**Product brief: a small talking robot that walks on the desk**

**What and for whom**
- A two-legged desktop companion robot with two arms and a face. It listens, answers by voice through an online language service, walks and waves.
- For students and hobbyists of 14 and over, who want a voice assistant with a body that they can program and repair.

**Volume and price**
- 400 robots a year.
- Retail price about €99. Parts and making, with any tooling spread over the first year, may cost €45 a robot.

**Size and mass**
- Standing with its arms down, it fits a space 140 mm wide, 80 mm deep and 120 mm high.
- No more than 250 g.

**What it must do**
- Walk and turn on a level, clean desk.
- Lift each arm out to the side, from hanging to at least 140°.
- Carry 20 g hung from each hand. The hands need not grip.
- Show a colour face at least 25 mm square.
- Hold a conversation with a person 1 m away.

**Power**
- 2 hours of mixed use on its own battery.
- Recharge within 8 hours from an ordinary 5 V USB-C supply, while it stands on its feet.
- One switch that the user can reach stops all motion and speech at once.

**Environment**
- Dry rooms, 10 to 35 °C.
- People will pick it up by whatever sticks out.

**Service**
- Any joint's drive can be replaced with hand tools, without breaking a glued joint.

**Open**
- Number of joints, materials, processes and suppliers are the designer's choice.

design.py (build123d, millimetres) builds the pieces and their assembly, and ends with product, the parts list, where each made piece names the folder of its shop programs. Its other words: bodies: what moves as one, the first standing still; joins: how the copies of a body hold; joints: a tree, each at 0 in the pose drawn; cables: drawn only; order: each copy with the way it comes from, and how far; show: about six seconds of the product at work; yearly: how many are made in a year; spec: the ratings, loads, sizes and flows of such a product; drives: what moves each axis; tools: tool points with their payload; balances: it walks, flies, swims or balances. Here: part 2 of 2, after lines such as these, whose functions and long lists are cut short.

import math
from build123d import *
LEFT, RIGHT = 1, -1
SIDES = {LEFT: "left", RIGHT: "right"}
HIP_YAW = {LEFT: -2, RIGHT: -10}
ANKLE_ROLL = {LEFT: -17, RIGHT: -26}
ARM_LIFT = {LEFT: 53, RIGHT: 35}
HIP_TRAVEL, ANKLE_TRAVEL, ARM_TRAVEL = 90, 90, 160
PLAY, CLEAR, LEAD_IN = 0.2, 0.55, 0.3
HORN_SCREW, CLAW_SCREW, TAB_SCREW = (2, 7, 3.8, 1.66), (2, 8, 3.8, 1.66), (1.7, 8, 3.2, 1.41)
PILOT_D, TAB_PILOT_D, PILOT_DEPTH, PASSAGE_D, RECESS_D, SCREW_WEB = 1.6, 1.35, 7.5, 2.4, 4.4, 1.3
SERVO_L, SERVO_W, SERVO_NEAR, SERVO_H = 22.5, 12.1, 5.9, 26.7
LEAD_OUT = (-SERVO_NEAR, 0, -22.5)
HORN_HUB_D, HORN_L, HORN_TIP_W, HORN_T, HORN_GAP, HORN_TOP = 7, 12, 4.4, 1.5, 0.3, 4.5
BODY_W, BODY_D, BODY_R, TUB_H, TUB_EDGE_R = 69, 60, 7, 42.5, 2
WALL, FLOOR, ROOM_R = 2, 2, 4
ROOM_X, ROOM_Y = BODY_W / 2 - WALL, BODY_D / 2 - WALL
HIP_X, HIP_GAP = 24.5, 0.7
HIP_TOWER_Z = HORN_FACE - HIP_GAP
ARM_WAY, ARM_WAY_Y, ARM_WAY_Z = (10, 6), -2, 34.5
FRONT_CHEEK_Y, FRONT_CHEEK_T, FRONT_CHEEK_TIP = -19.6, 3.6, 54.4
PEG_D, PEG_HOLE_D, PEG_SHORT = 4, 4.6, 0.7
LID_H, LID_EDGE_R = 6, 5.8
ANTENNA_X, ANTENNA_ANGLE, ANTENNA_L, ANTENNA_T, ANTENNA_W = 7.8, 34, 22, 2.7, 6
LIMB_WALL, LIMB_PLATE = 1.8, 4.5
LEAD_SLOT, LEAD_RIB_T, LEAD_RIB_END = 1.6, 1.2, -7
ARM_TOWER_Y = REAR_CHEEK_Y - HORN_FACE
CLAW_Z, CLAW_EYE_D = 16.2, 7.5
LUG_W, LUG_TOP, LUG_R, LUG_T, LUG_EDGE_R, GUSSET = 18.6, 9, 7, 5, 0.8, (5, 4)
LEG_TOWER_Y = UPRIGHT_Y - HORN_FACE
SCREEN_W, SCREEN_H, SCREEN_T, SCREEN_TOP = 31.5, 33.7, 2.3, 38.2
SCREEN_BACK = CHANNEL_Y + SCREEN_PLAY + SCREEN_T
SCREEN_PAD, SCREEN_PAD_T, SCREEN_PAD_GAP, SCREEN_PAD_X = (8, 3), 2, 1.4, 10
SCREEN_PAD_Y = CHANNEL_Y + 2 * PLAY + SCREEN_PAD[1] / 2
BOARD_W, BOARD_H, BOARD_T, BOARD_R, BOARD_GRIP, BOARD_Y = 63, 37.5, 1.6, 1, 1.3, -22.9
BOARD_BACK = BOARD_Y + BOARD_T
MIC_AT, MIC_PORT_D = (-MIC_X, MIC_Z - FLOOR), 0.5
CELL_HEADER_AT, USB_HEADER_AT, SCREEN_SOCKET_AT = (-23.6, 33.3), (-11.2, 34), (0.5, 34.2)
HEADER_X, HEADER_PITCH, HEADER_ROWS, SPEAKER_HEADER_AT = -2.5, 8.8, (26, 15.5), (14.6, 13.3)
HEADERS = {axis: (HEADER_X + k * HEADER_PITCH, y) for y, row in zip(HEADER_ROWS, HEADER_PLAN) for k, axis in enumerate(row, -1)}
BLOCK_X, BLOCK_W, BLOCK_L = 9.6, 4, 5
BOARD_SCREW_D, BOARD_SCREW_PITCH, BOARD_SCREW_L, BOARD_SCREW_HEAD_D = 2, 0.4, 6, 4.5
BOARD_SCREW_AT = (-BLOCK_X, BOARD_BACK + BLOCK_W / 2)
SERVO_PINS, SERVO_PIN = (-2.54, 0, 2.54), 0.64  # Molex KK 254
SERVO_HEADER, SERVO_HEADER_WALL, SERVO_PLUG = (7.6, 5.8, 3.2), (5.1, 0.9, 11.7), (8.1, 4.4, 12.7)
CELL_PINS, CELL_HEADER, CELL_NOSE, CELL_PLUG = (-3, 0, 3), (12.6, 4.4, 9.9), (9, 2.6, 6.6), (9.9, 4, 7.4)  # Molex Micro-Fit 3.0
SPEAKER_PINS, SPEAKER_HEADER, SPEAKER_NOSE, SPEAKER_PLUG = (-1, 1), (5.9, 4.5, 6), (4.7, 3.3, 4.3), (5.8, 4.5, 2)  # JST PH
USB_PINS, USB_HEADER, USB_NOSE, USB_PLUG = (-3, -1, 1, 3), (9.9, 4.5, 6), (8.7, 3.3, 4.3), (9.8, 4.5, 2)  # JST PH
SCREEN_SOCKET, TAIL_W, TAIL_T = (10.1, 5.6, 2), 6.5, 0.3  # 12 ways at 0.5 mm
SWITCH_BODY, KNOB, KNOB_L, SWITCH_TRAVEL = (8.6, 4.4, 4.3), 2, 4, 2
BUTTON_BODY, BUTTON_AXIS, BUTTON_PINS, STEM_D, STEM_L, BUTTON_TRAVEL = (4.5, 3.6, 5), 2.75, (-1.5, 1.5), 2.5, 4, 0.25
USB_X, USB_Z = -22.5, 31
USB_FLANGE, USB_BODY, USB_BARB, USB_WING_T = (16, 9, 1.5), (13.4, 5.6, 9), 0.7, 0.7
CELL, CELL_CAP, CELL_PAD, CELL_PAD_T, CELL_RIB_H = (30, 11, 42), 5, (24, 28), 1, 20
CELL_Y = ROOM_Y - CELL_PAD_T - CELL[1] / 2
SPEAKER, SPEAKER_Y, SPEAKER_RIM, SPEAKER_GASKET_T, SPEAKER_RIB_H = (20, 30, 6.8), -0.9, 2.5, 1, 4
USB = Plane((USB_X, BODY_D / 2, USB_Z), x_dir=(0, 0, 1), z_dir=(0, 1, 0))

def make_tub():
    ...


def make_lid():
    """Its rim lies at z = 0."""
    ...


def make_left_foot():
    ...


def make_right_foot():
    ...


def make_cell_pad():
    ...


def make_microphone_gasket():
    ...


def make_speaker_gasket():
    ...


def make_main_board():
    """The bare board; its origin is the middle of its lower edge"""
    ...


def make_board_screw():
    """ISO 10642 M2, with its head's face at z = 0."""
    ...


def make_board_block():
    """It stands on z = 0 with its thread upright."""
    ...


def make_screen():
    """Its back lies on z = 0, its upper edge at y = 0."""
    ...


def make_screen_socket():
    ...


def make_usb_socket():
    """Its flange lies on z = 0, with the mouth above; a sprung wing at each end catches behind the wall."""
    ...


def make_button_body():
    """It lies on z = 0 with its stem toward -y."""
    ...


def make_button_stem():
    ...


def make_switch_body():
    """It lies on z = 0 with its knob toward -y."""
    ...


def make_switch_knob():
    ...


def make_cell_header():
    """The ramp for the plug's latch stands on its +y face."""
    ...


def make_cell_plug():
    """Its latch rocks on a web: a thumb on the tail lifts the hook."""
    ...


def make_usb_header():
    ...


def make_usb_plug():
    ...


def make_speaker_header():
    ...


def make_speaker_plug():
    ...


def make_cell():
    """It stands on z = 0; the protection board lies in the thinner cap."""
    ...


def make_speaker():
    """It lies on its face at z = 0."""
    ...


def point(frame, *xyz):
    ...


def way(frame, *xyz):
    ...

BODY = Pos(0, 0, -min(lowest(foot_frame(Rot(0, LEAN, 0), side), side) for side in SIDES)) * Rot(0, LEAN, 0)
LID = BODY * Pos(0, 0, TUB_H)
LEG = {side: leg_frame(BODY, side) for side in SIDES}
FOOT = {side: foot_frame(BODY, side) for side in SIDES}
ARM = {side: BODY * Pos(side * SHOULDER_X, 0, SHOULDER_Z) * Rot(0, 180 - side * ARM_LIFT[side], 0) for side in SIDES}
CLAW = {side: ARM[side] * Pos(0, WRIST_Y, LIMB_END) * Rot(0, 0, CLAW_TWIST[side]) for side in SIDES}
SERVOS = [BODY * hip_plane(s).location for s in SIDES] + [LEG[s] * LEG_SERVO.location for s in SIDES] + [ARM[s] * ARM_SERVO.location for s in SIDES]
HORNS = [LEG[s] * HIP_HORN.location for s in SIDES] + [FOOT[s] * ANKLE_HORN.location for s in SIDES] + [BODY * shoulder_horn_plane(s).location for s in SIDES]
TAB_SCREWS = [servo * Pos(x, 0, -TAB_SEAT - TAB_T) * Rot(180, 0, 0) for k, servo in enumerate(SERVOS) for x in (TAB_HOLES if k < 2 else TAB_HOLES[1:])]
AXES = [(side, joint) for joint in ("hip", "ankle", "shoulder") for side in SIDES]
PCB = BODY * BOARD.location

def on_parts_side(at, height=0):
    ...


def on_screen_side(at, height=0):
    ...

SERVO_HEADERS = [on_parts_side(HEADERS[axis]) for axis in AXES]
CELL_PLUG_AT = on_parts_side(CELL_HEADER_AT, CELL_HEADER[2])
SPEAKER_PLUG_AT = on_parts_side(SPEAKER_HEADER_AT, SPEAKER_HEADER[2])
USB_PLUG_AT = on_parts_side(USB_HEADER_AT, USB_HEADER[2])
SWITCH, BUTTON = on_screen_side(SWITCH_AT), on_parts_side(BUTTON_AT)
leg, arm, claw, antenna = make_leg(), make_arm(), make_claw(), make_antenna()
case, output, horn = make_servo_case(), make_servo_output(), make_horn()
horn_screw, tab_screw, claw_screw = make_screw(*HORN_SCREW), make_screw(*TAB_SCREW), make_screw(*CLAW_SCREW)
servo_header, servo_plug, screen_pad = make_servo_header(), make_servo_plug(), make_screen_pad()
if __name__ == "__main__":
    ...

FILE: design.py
    assembly = Compound(children=[
        BODY * make_tub(),  # Tub-1
        LID * make_lid(),  # Lid-1
        *[LID * Rot(0, 0, turn) * Pos(ANTENNA_X, 0, LID_H) * antenna for turn in (0, 180)],  # Antenna
        *[LEG[side] * leg for side in SIDES],  # Leg
        FOOT[LEFT] * make_left_foot(),  # Left foot-1
        FOOT[RIGHT] * make_right_foot(),  # Right foot-1
        *[ARM[side] * arm for side in SIDES],  # Arm
        *[CLAW[side] * claw for side in SIDES],  # Claw
        *[CLAW[side] * Pos(0, 0, -LIMB_PLATE) * Rot(180, 0, 0) * claw_screw for side in SIDES],  # Claw screw
        *[place * case for place in SERVOS],  # Servo case
        *[place * output for place in HORNS],  # Servo output
        *[place * horn for place in HORNS],  # Horn
        *[place * Pos(0, 0, HORN_TOP + SCREW_WEB) * horn_screw for place in HORNS],  # Horn screw
        *[place * tab_screw for place in TAB_SCREWS],  # Tab screw
        PCB * make_main_board(),  # Main board-1
        BODY * Pos(*BOARD_SCREW_AT, FLOOR) * make_board_block(),  # Board block-1
        BODY * Pos(*BOARD_SCREW_AT) * Rot(180, 0, 0) * make_board_screw(),  # Board screw-1
        *[BODY * Pos(side * SCREEN_PAD_X, SCREEN_PAD_Y, SCREEN_TOP + SCREEN_PAD_GAP - SCREEN_PAD_T) * screen_pad for side in SIDES],  # Screen pad
        BODY * Pos(0, SCREEN_BACK, SCREEN_TOP) * Rot(90, 0, 0) * make_screen(),  # Screen-1
        on_parts_side(SCREEN_SOCKET_AT) * Rot(0, 0, 180) * make_screen_socket(),  # Screen socket-1
        on_screen_side(MIC_AT) * make_microphone_gasket(),  # Microphone gasket-1
        SWITCH * make_switch_body(),  # Switch body-1
        SWITCH * Pos(-SWITCH_TRAVEL / 2, 0, 0) * make_switch_knob(),  # Switch knob-1
        BUTTON * make_button_body(),  # Button body-1
        BUTTON * make_button_stem(),  # Button stem-1
        BODY * USB.location * make_usb_socket(),  # USB socket-1
        on_parts_side(USB_HEADER_AT) * make_usb_header(),  # USB header-1
        USB_PLUG_AT * make_usb_plug(),  # USB plug-1
        *[place * servo_header for place in SERVO_HEADERS],  # Servo header
        *[place * Pos(0, 0, SERVO_HEADER[2]) * servo_plug for place in SERVO_HEADERS],  # Servo plug
        on_parts_side(CELL_HEADER_AT) * make_cell_header(),  # Cell header-1
        CELL_PLUG_AT * make_cell_plug(),  # Cell plug-1
        on_parts_side(SPEAKER_HEADER_AT) * make_speaker_header(),  # Speaker header-1
        SPEAKER_PLUG_AT * make_speaker_plug(),  # Speaker plug-1
        BODY * Pos(0, CELL_Y, FLOOR) * make_cell(),  # Cell-1
        BODY * Pos(0, ROOM_Y, FLOOR + (CELL[2] - CELL_CAP) / 2) * Rot(90, 0, 0) * make_cell_pad(),  # Cell pad-1
        BODY * Pos(0, SPEAKER_Y, FLOOR) * make_speaker_gasket(),  # Speaker gasket-1
        BODY * Pos(0, SPEAKER_Y, FLOOR + SPEAKER_GASKET_T) * make_speaker(),  # Speaker-1
    ])


def made(name, material="PLA", finish="white plastic"):
    return {name: {"folder": name.lower().replace(" ", "_"), "material": material, "finish": finish}}


def bought(name, what, material, finish, grams, **words):
    return {name: {"bought": what, "material": material, "finish": finish, "grams": grams, **words}}


SERVO = "micro servo SG90, 9 g, 4.8 to 6 V, 0.18 N m, 0.7 A stalled"
SLIDE_SWITCH = "slide switch SPDT, right angle, 12 V 0.1 A"
PUSH_SWITCH = "tactile switch 4.5 x 4.5, right angle, long stem, sprung, 1.6 N, 12 V 0.05 A"
pieces = {
    **made("Tub"), **made("Lid"), **made("Antenna"), **made("Leg"), **made("Left foot"), **made("Right foot"), **made("Arm"), **made("Claw"),
    **made("Main board", "FR4", "green plastic"),
    **made("Screen pad", "foam", "black rubber"), **made("Cell pad", "foam", "black rubber"),
    **made("Microphone gasket", "foam", "black rubber"), **made("Speaker gasket", "foam", "black rubber"),
    **bought("Servo case", SERVO, "PC", "#143a8c plastic", 8.6),
    **bought("Servo output", SERVO, "acetal (POM)", "white plastic", 0.4),
    **bought("Horn", "servo horn, single arm, 20 teeth, trimmed", "PA6", "white plastic", 0.2),
    **{name: {"bought": f"TAPPING {d}x{length}"} for name, (d, length, *_) in {"Horn screw": HORN_SCREW, "Tab screw": TAB_SCREW, "Claw screw": CLAW_SCREW}.items()},
    "Board screw": {"bought": f"ISO10642 M{BOARD_SCREW_D}x{BOARD_SCREW_L}"},  # set with thread locker
    **bought("Board block", "solder-on right-angle threaded block, M2", "brass C360", "nickel", 0.55,
             threads=[{"male": False, "d": BOARD_SCREW_D, "pitch": BOARD_SCREW_PITCH, "from": [0, 0, 0], "to": [0, 0, BLOCK_L]}]),
    **bought("Screen", "TFT display 1.54 inch, 240 x 240, ST7789, 3.3 V 0.2 W, with a 55 mm tail", "glass", "#07070d plastic", 4.5),
    **bought("Screen socket", "FPC connector, 12 ways, 0.5 mm", "PA6", "#d8cfb4 plastic", 0.2),
    **bought("Switch body", SLIDE_SWITCH, "steel DC01", "nickel", 0.5),
    **bought("Switch knob", SLIDE_SWITCH, "acetal (POM)", "white plastic", 0.05),
    **bought("Button body", PUSH_SWITCH, "PA6", "black plastic", 0.25),
    **bought("Button stem", PUSH_SWITCH, "acetal (POM)", "black plastic", 0.05),
    **bought("USB socket", "snap-in USB-C panel socket with CC resistors and a four-wire lead, 5 V 2 A", "PA6", "white plastic", 1.8),
    **bought("USB header", "JST PH header, 4 ways, 2 A", "PA6", "#e8e2d0 plastic", 0.25),
    **bought("USB plug", "JST PH plug, 4 ways, 2 A", "PA6", "#e8e2d0 plastic", 0.25),
    **bought("Servo header", "polarised pin header, 3 ways, 2.54 mm, 4 A", "PA6", "#e8e2d0 plastic", 0.35),
    **bought("Servo plug", "keyed crimp plug, 3 ways, 2.54 mm, 4 A", "PA6", "black plastic", 0.5),
    **bought("Cell header", "Micro-Fit 3.0 header, 3 ways, 8.5 A", "PA6", "black plastic", 0.9),
    **bought("Cell plug", "Micro-Fit 3.0 plug with thumb latch, 3 ways, 8.5 A", "PA6", "black plastic", 0.8),
    **bought("Speaker header", "JST PH header, 2 ways, 2 A", "PA6", "#e8e2d0 plastic", 0.15),
    **bought("Speaker plug", "JST PH plug, 2 ways, 2 A", "PA6", "#e8e2d0 plastic", 0.15),
    **bought("Cell", "high-rate lithium polymer cell 113042, 3.7 V 1200 mAh, 10 C, with 10 A protection board and thermistor", "aluminium 3003-H14", "aluminium", 28),
    **bought("Speaker", "boxed speaker 2030, 4 ohm 3 W", "ABS", "black plastic", 5),
}


def hinge(name, on, moves, frame, axis, limits):
    return {"name": name, "type": "hinge", "on": on, "moves": moves, "at": point(frame, 0, 0, 0), "axis": way(frame, *axis), "range": limits}


bodies, joints = {"body": ["Tub-1"], "knob": ["Switch knob-1"], "stem": ["Button stem-1"]}, []
for k, (side, name) in enumerate(SIDES.items(), 1):
    bodies[f"{name} leg"] = [f"Leg-{k}", f"Servo output-{k}", f"Horn-{k}", f"Horn screw-{k}", f"Servo case-{k + 2}", f"Tab screw-{k + 4}"]
    bodies[f"{name} foot"] = [f"{name.title()} foot-1", f"Servo output-{k + 2}", f"Horn-{k + 2}", f"Horn screw-{k + 2}"]
    bodies[f"{name} arm"] = [f"Arm-{k}", f"Claw-{k}", f"Claw screw-{k}", f"Servo case-{k + 4}", f"Tab screw-{k + 6}"]
    joints += [
        hinge(f"{name} hip", "body", f"{name} leg", SERVOS[k - 1], (0, 0, -1), [-HIP_TRAVEL - HIP_YAW[side], HIP_TRAVEL - HIP_YAW[side]]),
        hinge(f"{name} ankle", f"{name} leg", f"{name} foot", LEG[side], (0, 1, 0), [-ANKLE_TRAVEL - ANKLE_ROLL[side], ANKLE_TRAVEL - ANKLE_ROLL[side]]),
        hinge(f"{name} shoulder", "body", f"{name} arm", ARM[side], (0, -side, 0), [-ARM_LIFT[side], ARM_TRAVEL - ARM_LIFT[side]]),
    ]
joints.append({"name": "power switch", "type": "slide", "on": "body", "moves": "knob", "at": point(SWITCH, 0, 0, SWITCH_BODY[2] / 2), "axis": way(SWITCH, 1, 0, 0), "range": [0, SWITCH_TRAVEL]})
joints.append({"name": "chat button", "type": "slide", "on": "body", "moves": "stem", "at": point(BUTTON, 0, 0, BUTTON_AXIS), "axis": way(BUTTON, 0, 1, 0), "range": [0, BUTTON_TRAVEL]})


def copies(name, numbers):
    return [f"{name}-{k}" for k in numbers]


SOLDERED = [*copies("Servo header", range(1, 7)), "Cell header-1", "Speaker header-1", "USB header-1", "Screen socket-1", "Board block-1"]
joins = [
    *[[antenna, "Lid-1", "glue"] for antenna in copies("Antenna", (1, 2))],
    ["Lid-1", "Tub-1", "snap"],
    ["USB socket-1", "Tub-1", "snap"],
    ["Cell plug-1", "Cell header-1", "snap"],
    *[[part, "Main board-1", "solder"] for part in [*SOLDERED, "Switch body-1", "Button body-1"]],
    *[[f"Servo plug-{k}", f"Servo header-{k}", "press"] for k in range(1, 7)],
    *[[f"{name} plug-1", f"{name} header-1", "press"] for name in ("Speaker", "USB")],
    # The foam is self-adhesive: the speaker's gasket seals by its bond, the microphone's by being squeezed
    *[[pad, part, "glue"] for pad, parts in {"Screen pad-1": ("Lid-1",), "Screen pad-2": ("Lid-1",), "Microphone gasket-1": ("Main board-1",), "Cell pad-1": ("Cell-1", "Tub-1"), "Speaker gasket-1": ("Speaker-1", "Tub-1")}.items() for part in parts],
]

# Each servo stalls at 0.18 N m; half of that is an estimate of its lasting rating. The controller slows the legs
drives = [
    {"joint": f"{SIDES[side]} {joint}", "by": [f"Servo case-{k}", f"Servo output-{k}"], "rated": 0.09, "peak": 0.18, "speed": 600 if joint == "shoulder" else 240}
    for k, (side, joint) in enumerate(AXES, 1)
]


def put(names, frame, *moves):
    """A step of assembly; the moves lead from the pieces' place outward, in that frame."""
    names = [names] if isinstance(names, str) else names
    if len(moves) > 1:
        return {"put": names, "path": [way(frame, *move) for move in moves]}
    return {"put": names, "from": way(frame, *Vector(moves[0]).normalized()), "travel": Vector(moves[0]).length}


def servo(k):
    return [f"Servo case-{k}", f"Servo output-{k}"]


# The legs go on empty, so that no lead lies before the hips' screws
order = [{"put": ["Tub-1"]}]
for k, (side, name) in enumerate(SIDES.items(), 1):
    order += [
        put(servo(k), BODY, (0, 0, 50)),
        put(copies("Tab screw", (2 * k - 1, 2 * k)), BODY, (0, 0, 40)),
        put(f"Horn-{k}", BODY, (0, 0, -10)),
        put(f"Leg-{k}", BODY, (0, 0, -10)),
        put(f"Horn screw-{k}", BODY, (0, 0, -45)),
    ]
for k, (side, name) in enumerate(SIDES.items(), 1):
    order += [
        {"group": f"{name} foot", "steps": [
            {"put": [f"{name.title()} foot-1"]},
            put(f"Horn-{k + 2}", FOOT[side], (0, -5, 0), (0, 0, 25)),
            put(servo(k + 2), LEG[side], (0, -4, 0), (0, 0, 25)),
            put(f"Horn screw-{k + 2}", FOOT[side], (0, 20, 0)),
        ]},
        # With the heel side of the leg turned inward, the ankle's plug is pushed straight up through leg and floor.
        # The lead is drawn up as the foot follows, and tucked behind its rib through the side window
        put(f"@{name} foot", LEG[side], (0, PEG_SHORT - LUG_T - 0.1, 0), (0, 0, -35)),
        put(f"Tab screw-{k + 4}", LEG[side], (0, -35, 0)),
    ]
for k, (side, name) in enumerate(SIDES.items(), 1):
    order += [
        put(f"Horn-{k + 4}", BODY, (0, -5, 0), (0, 0, 20)),
        put(servo(k + 4), ARM[side], (0, -4, 0), (0, 0, 25)),
        put(f"Horn screw-{k + 4}", BODY, (0, 15, 0)),
        {"group": f"{name} arm", "steps": [{"put": [f"Arm-{k}"]}, put(f"Claw-{k}", ARM[side], (0, 0, 10)), put(f"Claw screw-{k}", ARM[side], (0, 0, -45))]},
        put(f"@{name} arm", ARM[side], (0, FRONT_CHEEK_T - PEG_SHORT + 0.1, 0), (0, 0, 40)),
        put(f"Tab screw-{k + 6}", ARM[side], (0, -35, 0)),
    ]
order += [
    put("Speaker gasket-1", BODY, (0, 0, 45)),
    put("Speaker-1", BODY, (0, 0, 45)),
    put("USB socket-1", BODY, (0, 15, 0)),
    put("Cell pad-1", BODY, (0, -2, 0), (0, 0, 40)),
    put("Cell-1", BODY, (0, -0.2, 0), (0, 0, 45)),
    put("Screen-1", BODY, (0, 0, 40)),
    # Servos and speaker are plugged in while the board is held above the rim: their leads are long enough for that
    {"group": "face", "steps": [
        {"put": ["Main board-1"]},
        put(SOLDERED, PCB, (0, 0, 10)),
        put(["Button body-1", "Button stem-1"], PCB, (0, 0, 10)),
        put(["Switch body-1", "Switch knob-1"], PCB, (0, 0, -10)),
        put("Microphone gasket-1", PCB, (0, 0, -10)),
        *[put(plug, PCB, (0, 0, 15)) for plug in ["Speaker plug-1", *copies("Servo plug", range(1, 7))]],
    ]},
    put("@face", BODY, (0, 0, 45)),
    put("Board screw-1", BODY, (0, 0, -10)),
    # At the rim, the screen's tail is bent over the board and latched, and the USB lead and the cell are plugged in
    put("USB plug-1", BODY, (0, 6, 0), (0, 0, 15)),
    put("Cell plug-1", BODY, (0, 8, 0), (0, 0, 15)),
    {"group": "lid", "steps": [{"put": ["Lid-1"]}, put(copies("Antenna", (1, 2)), BODY, (0, 0, 10)), put(copies("Screen pad", (1, 2)), BODY, (0, 0, -10))]},
    put("@lid", BODY, (0, 0, 30)),
]

WIRE_D, WIRE_PITCH = 1.1, 1.15
RED, BLACK, WHITE = "#c0281e plastic", "black plastic", "white plastic"
SERVO_WIRES = [(WIRE_D, finish) for finish in ("#3a1c12 plastic", RED, "#e8861a plastic")]
X, Y, Z = (1, 0, 0), (0, 1, 0), (0, 0, 1)


def station(body, frame, side, place, heading, normal, pitch=WIRE_PITCH):
    """A lead's place, its heading and the normal of its flat; on the right side they are mirrored."""
    place, heading, normal = ((side * x, y, z) for x, y, z in (place, heading, normal))
    return body, Vector(point(frame, *place)), Vector(way(frame, *heading)), Vector(way(frame, *normal)), pitch


def in_body(place, heading, normal, pitch=WIRE_PITCH, side=LEFT):
    return station("body", BODY, side, place, heading, normal, pitch)


def slack(places, pitch=WIRE_PITCH):
    """Places in the tub between which a lead lies freely."""
    return [("body", Vector(point(BODY, *place)), None, None, pitch) for place in places]


def into_plug(at, height, pins):
    """The end of a lead, at a plug that stands so high over the board."""
    return in_body((-at[0], BOARD_BACK + height, FLOOR + at[1]), (0, -1, 0), Z, pins[1] - pins[0])


def flat_lead(wires, stations):
    """Wires side by side, through stations."""
    runs, across = [[] for _ in wires], None
    for i, (body, place, heading, normal, pitch) in enumerate(stations):
        if heading is None:
            heading = (stations[i + 1][1] - place).normalized() + (place - stations[i - 1][1]).normalized()
            normal = heading.cross(across)
        across = normal.cross(heading).normalized()
        for k, run in enumerate(runs):
            run.append([body, list(place + across * (k - (len(wires) - 1) / 2) * pitch), list(heading.normalized())])
    return [{"d": d, "finish": finish, "through": run} for (d, finish), run in zip(wires, runs)]


# Each lead lies in a loop inside the tub: slack for its joint's travel, and for lifting the board out with its plugs in
LOOPS = {
    (LEFT, "hip"): [(16.5, -14, 23), (11.5, -10, 22), (14, -2, 25.5), (14.5, 1, 38), (10.5, 6.5, 37.5), (9, 7, 30.5)],
    (LEFT, "ankle"): [(10, 8, 14.5), (5.5, 5, 34), (8, 12, 36), (12, 14.5, 29), (13.5, 10.5, 22.5), (13, 6, 19.5)],
    (LEFT, "shoulder"): [(22.5, 13.5, 32), (19.5, 17.5, 38.5), (16.5, 16.5, 41.5), (11.5, 12.5, 43), (6, 6, 40.5)],
    (RIGHT, "hip"): [(-19.5, -11.5, 20.5), (-12, -6.5, 21), (-10, -3.5, 24), (-6.5, 1.5, 37), (0, 8.5, 36), (1, 7, 29)],
    (RIGHT, "ankle"): [(-11, 12.5, 16), (-13, 12.5, 26.5), (-15.5, 11.5, 31), (-18.5, 6.5, 37.5), (-15, 0, 37), (-8, 1, 23)],
    (RIGHT, "shoulder"): [(-19, 12.5, 33), (-14.5, 11.5, 41.5), (-11.5, 4.5, 41), (-3.5, 3.5, 23), (0, 0, 19)],
}


def servo_lead(side, joint, stations):
    return flat_lead(SERVO_WIRES, [*stations, *slack(LOOPS[side, joint]), into_plug(HEADERS[side, joint], SERVO_HEADER[2] + SERVO_PLUG[2], SERVO_PINS)])


def hip_lead(side):
    return servo_lead(side, "hip", [in_body((HIP_X, -SERVO_NEAR, HIP_TOWER_Z - LEAD_OUT[2]), (0, -1, 0), Z, side=side)])


def ankle_lead(side):
    y, x = LEG_TOWER_Y + LEAD_OUT[2], LEAD_SLOT / 2 - SERVO_W / 2 - PLAY
    return servo_lead(side, "ankle", [
        *[station(f"{SIDES[side]} leg", LEG[side], side, *place) for place in (
            ((0, y, -SERVO_NEAR), (0, 0, -1), Y),
            ((0, y - 4.3, -SERVO_NEAR - 4.3), (0, -1, 0), (0, 0, -1)),
            ((0, y - 8.6, -SERVO_NEAR), Z, (0, -1, 0)),
            ((x, y - 8.6, 13), Z, X),
            ((x, -6, 21.5), (0, 1, 0.1), X),
            ((x, 2.5, 22.6), (0, 1, 0.35), X),
            ((x + 0.3, 8.3, 29), (0, 0.1, 1), X),
        )],
        in_body((HIP_X - 8.2, 8.5, 3.5), (-0.65, 0, 0.75), X, side=side),
    ])


def shoulder_lead(side):
    return servo_lead(side, "shoulder", [
        station(f"{SIDES[side]} arm", ARM[side], side, (0, ARM_TOWER_Y + LEAD_OUT[2], -SERVO_NEAR), (0, 0, -1), Y),
        in_body((33.5, ARM_WAY_Y, ARM_WAY_Z), (-0.8, 0.35, -0.45), Y, side=side),
    ])


# The screen's tail turns under the glass, rises behind it and comes over the board's upper edge into its socket
TAIL_X, TAIL_Y, TAIL_BEND, TAIL_ROOT = -SCREEN_SOCKET_AT[0], SCREEN_BACK + 0.7, 1.1, SCREEN_TOP - SCREEN_H
SOCKET_Y, BOARD_TOP = BOARD_BACK + SCREEN_SOCKET[2] / 2, FLOOR + BOARD_H

# Supply rails
#   VBUS    USB-C socket in the rear wall, 5 V, by the four-wire lead. It feeds the logic, and the BQ24090 charger, which gives
#           the cell 0.28 A; the lamp in the floor burns while the cell charges
#   VBAT    cell, 3.7 V, 12 A lasting, by the 20 AWG red and black wires and an 8 A fuse; the white wire is its thermistor
#   VSYS    VBAT behind a P-channel FET, which conducts while the slide switch is on and the controller asks for it (IO13)
#   +5V     TPS61022 boost converter from VSYS, 5 V, for the servos alone, each behind a resettable fuse of 0.5 A.
#           Six stalled take 4.2 A; with 0.06 ohm in cell and wiring that is 7.7 A at 3.2 V, about the converter's limit.
#           The controller reads the current (IO1), starts the servos in turn and cuts the rail when a stall lasts
#   VPATH   VBUS through a Schottky diode or, without USB, VBAT through a 2 A fuse and a FET
#   VLOGIC  VPATH behind a second FET: the amplifier, and the regulator for +3V3. The slide switch is the stop: it cuts VSYS and VLOGIC
#   +3V3    XC6220 low-dropout regulator, 3.3 V 1 A: controller, screen and microphone
# Each servo holds its own driver and potentiometer; its 26 AWG lead (brown GND, red +5V, orange pulse)
# is cut to length and crimped into a keyed plug, whose place is named on the board
#   left hip IO17, left ankle IO18, left shoulder IO8, right hip IO39, right ankle IO38, right shoulder IO12
# Speaker: MAX98357A, by the two-wire lead. Screen: SPI, by its flexible tail. Microphone (I2S), chat button (IO0),
# the cell's voltage divider (IO14) and the signal that USB is there (IO21) lie on the board. There are no brakes or fans.
cables = [
    *[wire for side in SIDES for lead in (hip_lead, ankle_lead, shoulder_lead) for wire in lead(side)],
    *flat_lead([(1.5, RED), (1.5, BLACK), (1, WHITE)], [
        in_body((8, CELL_Y - CELL[1] / 2 + 2, FLOOR + CELL[2] - CELL_CAP / 2), (0, -1, 0), Z, CELL_PINS[-1]),
        *slack([(19.5, 5, 34)], 1.6),
        into_plug(CELL_HEADER_AT, CELL_HEADER[2] + CELL_PLUG[2], CELL_PINS),
    ]),
    *flat_lead([(WIRE_D, finish) for finish in (BLACK, "green plastic", WHITE, RED)], [
        in_body((USB_X, BODY_D / 2 - USB_BODY[2], USB_Z), (0, -1, 0), (-1, 0, 0)),
        *slack([(-23.5, 12.5, 34.5), (-18, 1, 40.5), (2, 1.5, 39.5), (6, -1.5, 36)]),
        into_plug(USB_HEADER_AT, USB_HEADER[2] + USB_PLUG[2], USB_PINS),
    ]),
    *flat_lead([(0.9, RED), (0.9, BLACK)], [
        in_body((-5, 10, FLOOR + SPEAKER_GASKET_T + SPEAKER[2]), Z, Y, 2),
        *slack([(-2, 9.5, 15.5), (9.5, 2, 20), (6.5, -3, 25), (-12, 3, 19.5), (-15, -1.5, 16)], 1),
        into_plug(SPEAKER_HEADER_AT, SPEAKER_HEADER[2] + SPEAKER_PLUG[2], SPEAKER_PINS),
    ]),
    *flat_lead([(TAIL_T, "#b8741a plastic")], [
        in_body((TAIL_X, TAIL_Y - 2 * TAIL_BEND, TAIL_ROOT), (0, 0, -1), Y),
        in_body((TAIL_X, TAIL_Y - TAIL_BEND, TAIL_ROOT - TAIL_BEND), Y, Z),
        in_body((TAIL_X, TAIL_Y, TAIL_ROOT), Z, Y),
        in_body((TAIL_X, TAIL_Y, BOARD_TOP), Z, Y),
        in_body((TAIL_X, (TAIL_Y + SOCKET_Y) / 2, BOARD_TOP + (SOCKET_Y - TAIL_Y) / 2), Y, Z),
        in_body((TAIL_X, SOCKET_Y, BOARD_TOP), (0, 0, -1), Y),
        in_body((TAIL_X, SOCKET_Y, FLOOR + SCREEN_SOCKET_AT[1]), (0, 0, -1), Y),
    ]),
]


def pose(seconds, hips, ankles, arms):
    targets = {"hip": (hips, HIP_YAW), "ankle": (ankles, ANKLE_ROLL), "shoulder": (arms, ARM_LIFT)}
    return {"move": {f"{name} {joint}": list(angles)[k] - now[side] for joint, (angles, now) in targets.items() for k, (side, name) in enumerate(SIDES.items())}, "seconds": seconds}


show = [
    {"light": True, "seconds": 0.3},
    pose(0.55, (22, 22), (-9, -6), (25, 75)),
    pose(0.55, (0, 0), (-7, 10), (45, 45)),
    pose(0.55, (-22, -22), (-9, -9), (75, 25)),
    pose(0.55, (0, 0), (-32, -26), (45, 45)),
    pose(0.55, (22, 22), (-9, -6), (25, 75)),
    pose(0.55, (-22, -22), (-9, -9), (75, 25)),
    pose(0.6, (0, 0), (-9, 10), (155, 20)),
    pose(0.3, (0, 0), (-9, -9), (110, 20)),
    pose(0.3, (0, 0), (-9, 10), (155, 20)),
    pose(0.7, (0, 0), (-32, -26), (20, 155)),
    pose(0.7, HIP_YAW.values(), ANKLE_ROLL.values(), ARM_LIFT.values()),
]

product = {
    "name": "Six-servo talking biped",
    "yearly": 400,
    "pieces": pieces,
    "bodies": bodies,
    "joins": joins,
    "joints": joints,
    "drives": drives,
    "tools": [{"on": f"Claw-{k}", "at": point(CLAW[side], 0, 0, CLAW_Z), "payload_kg": 0.02} for k, side in enumerate(SIDES, 1)],
    "balances": True,
    "cables": cables,
    "order": order,
    "show": show,
    "spec": {"grams": 210, "volts": 3.7, "watts": 2.2, "run_hours": 2},
}
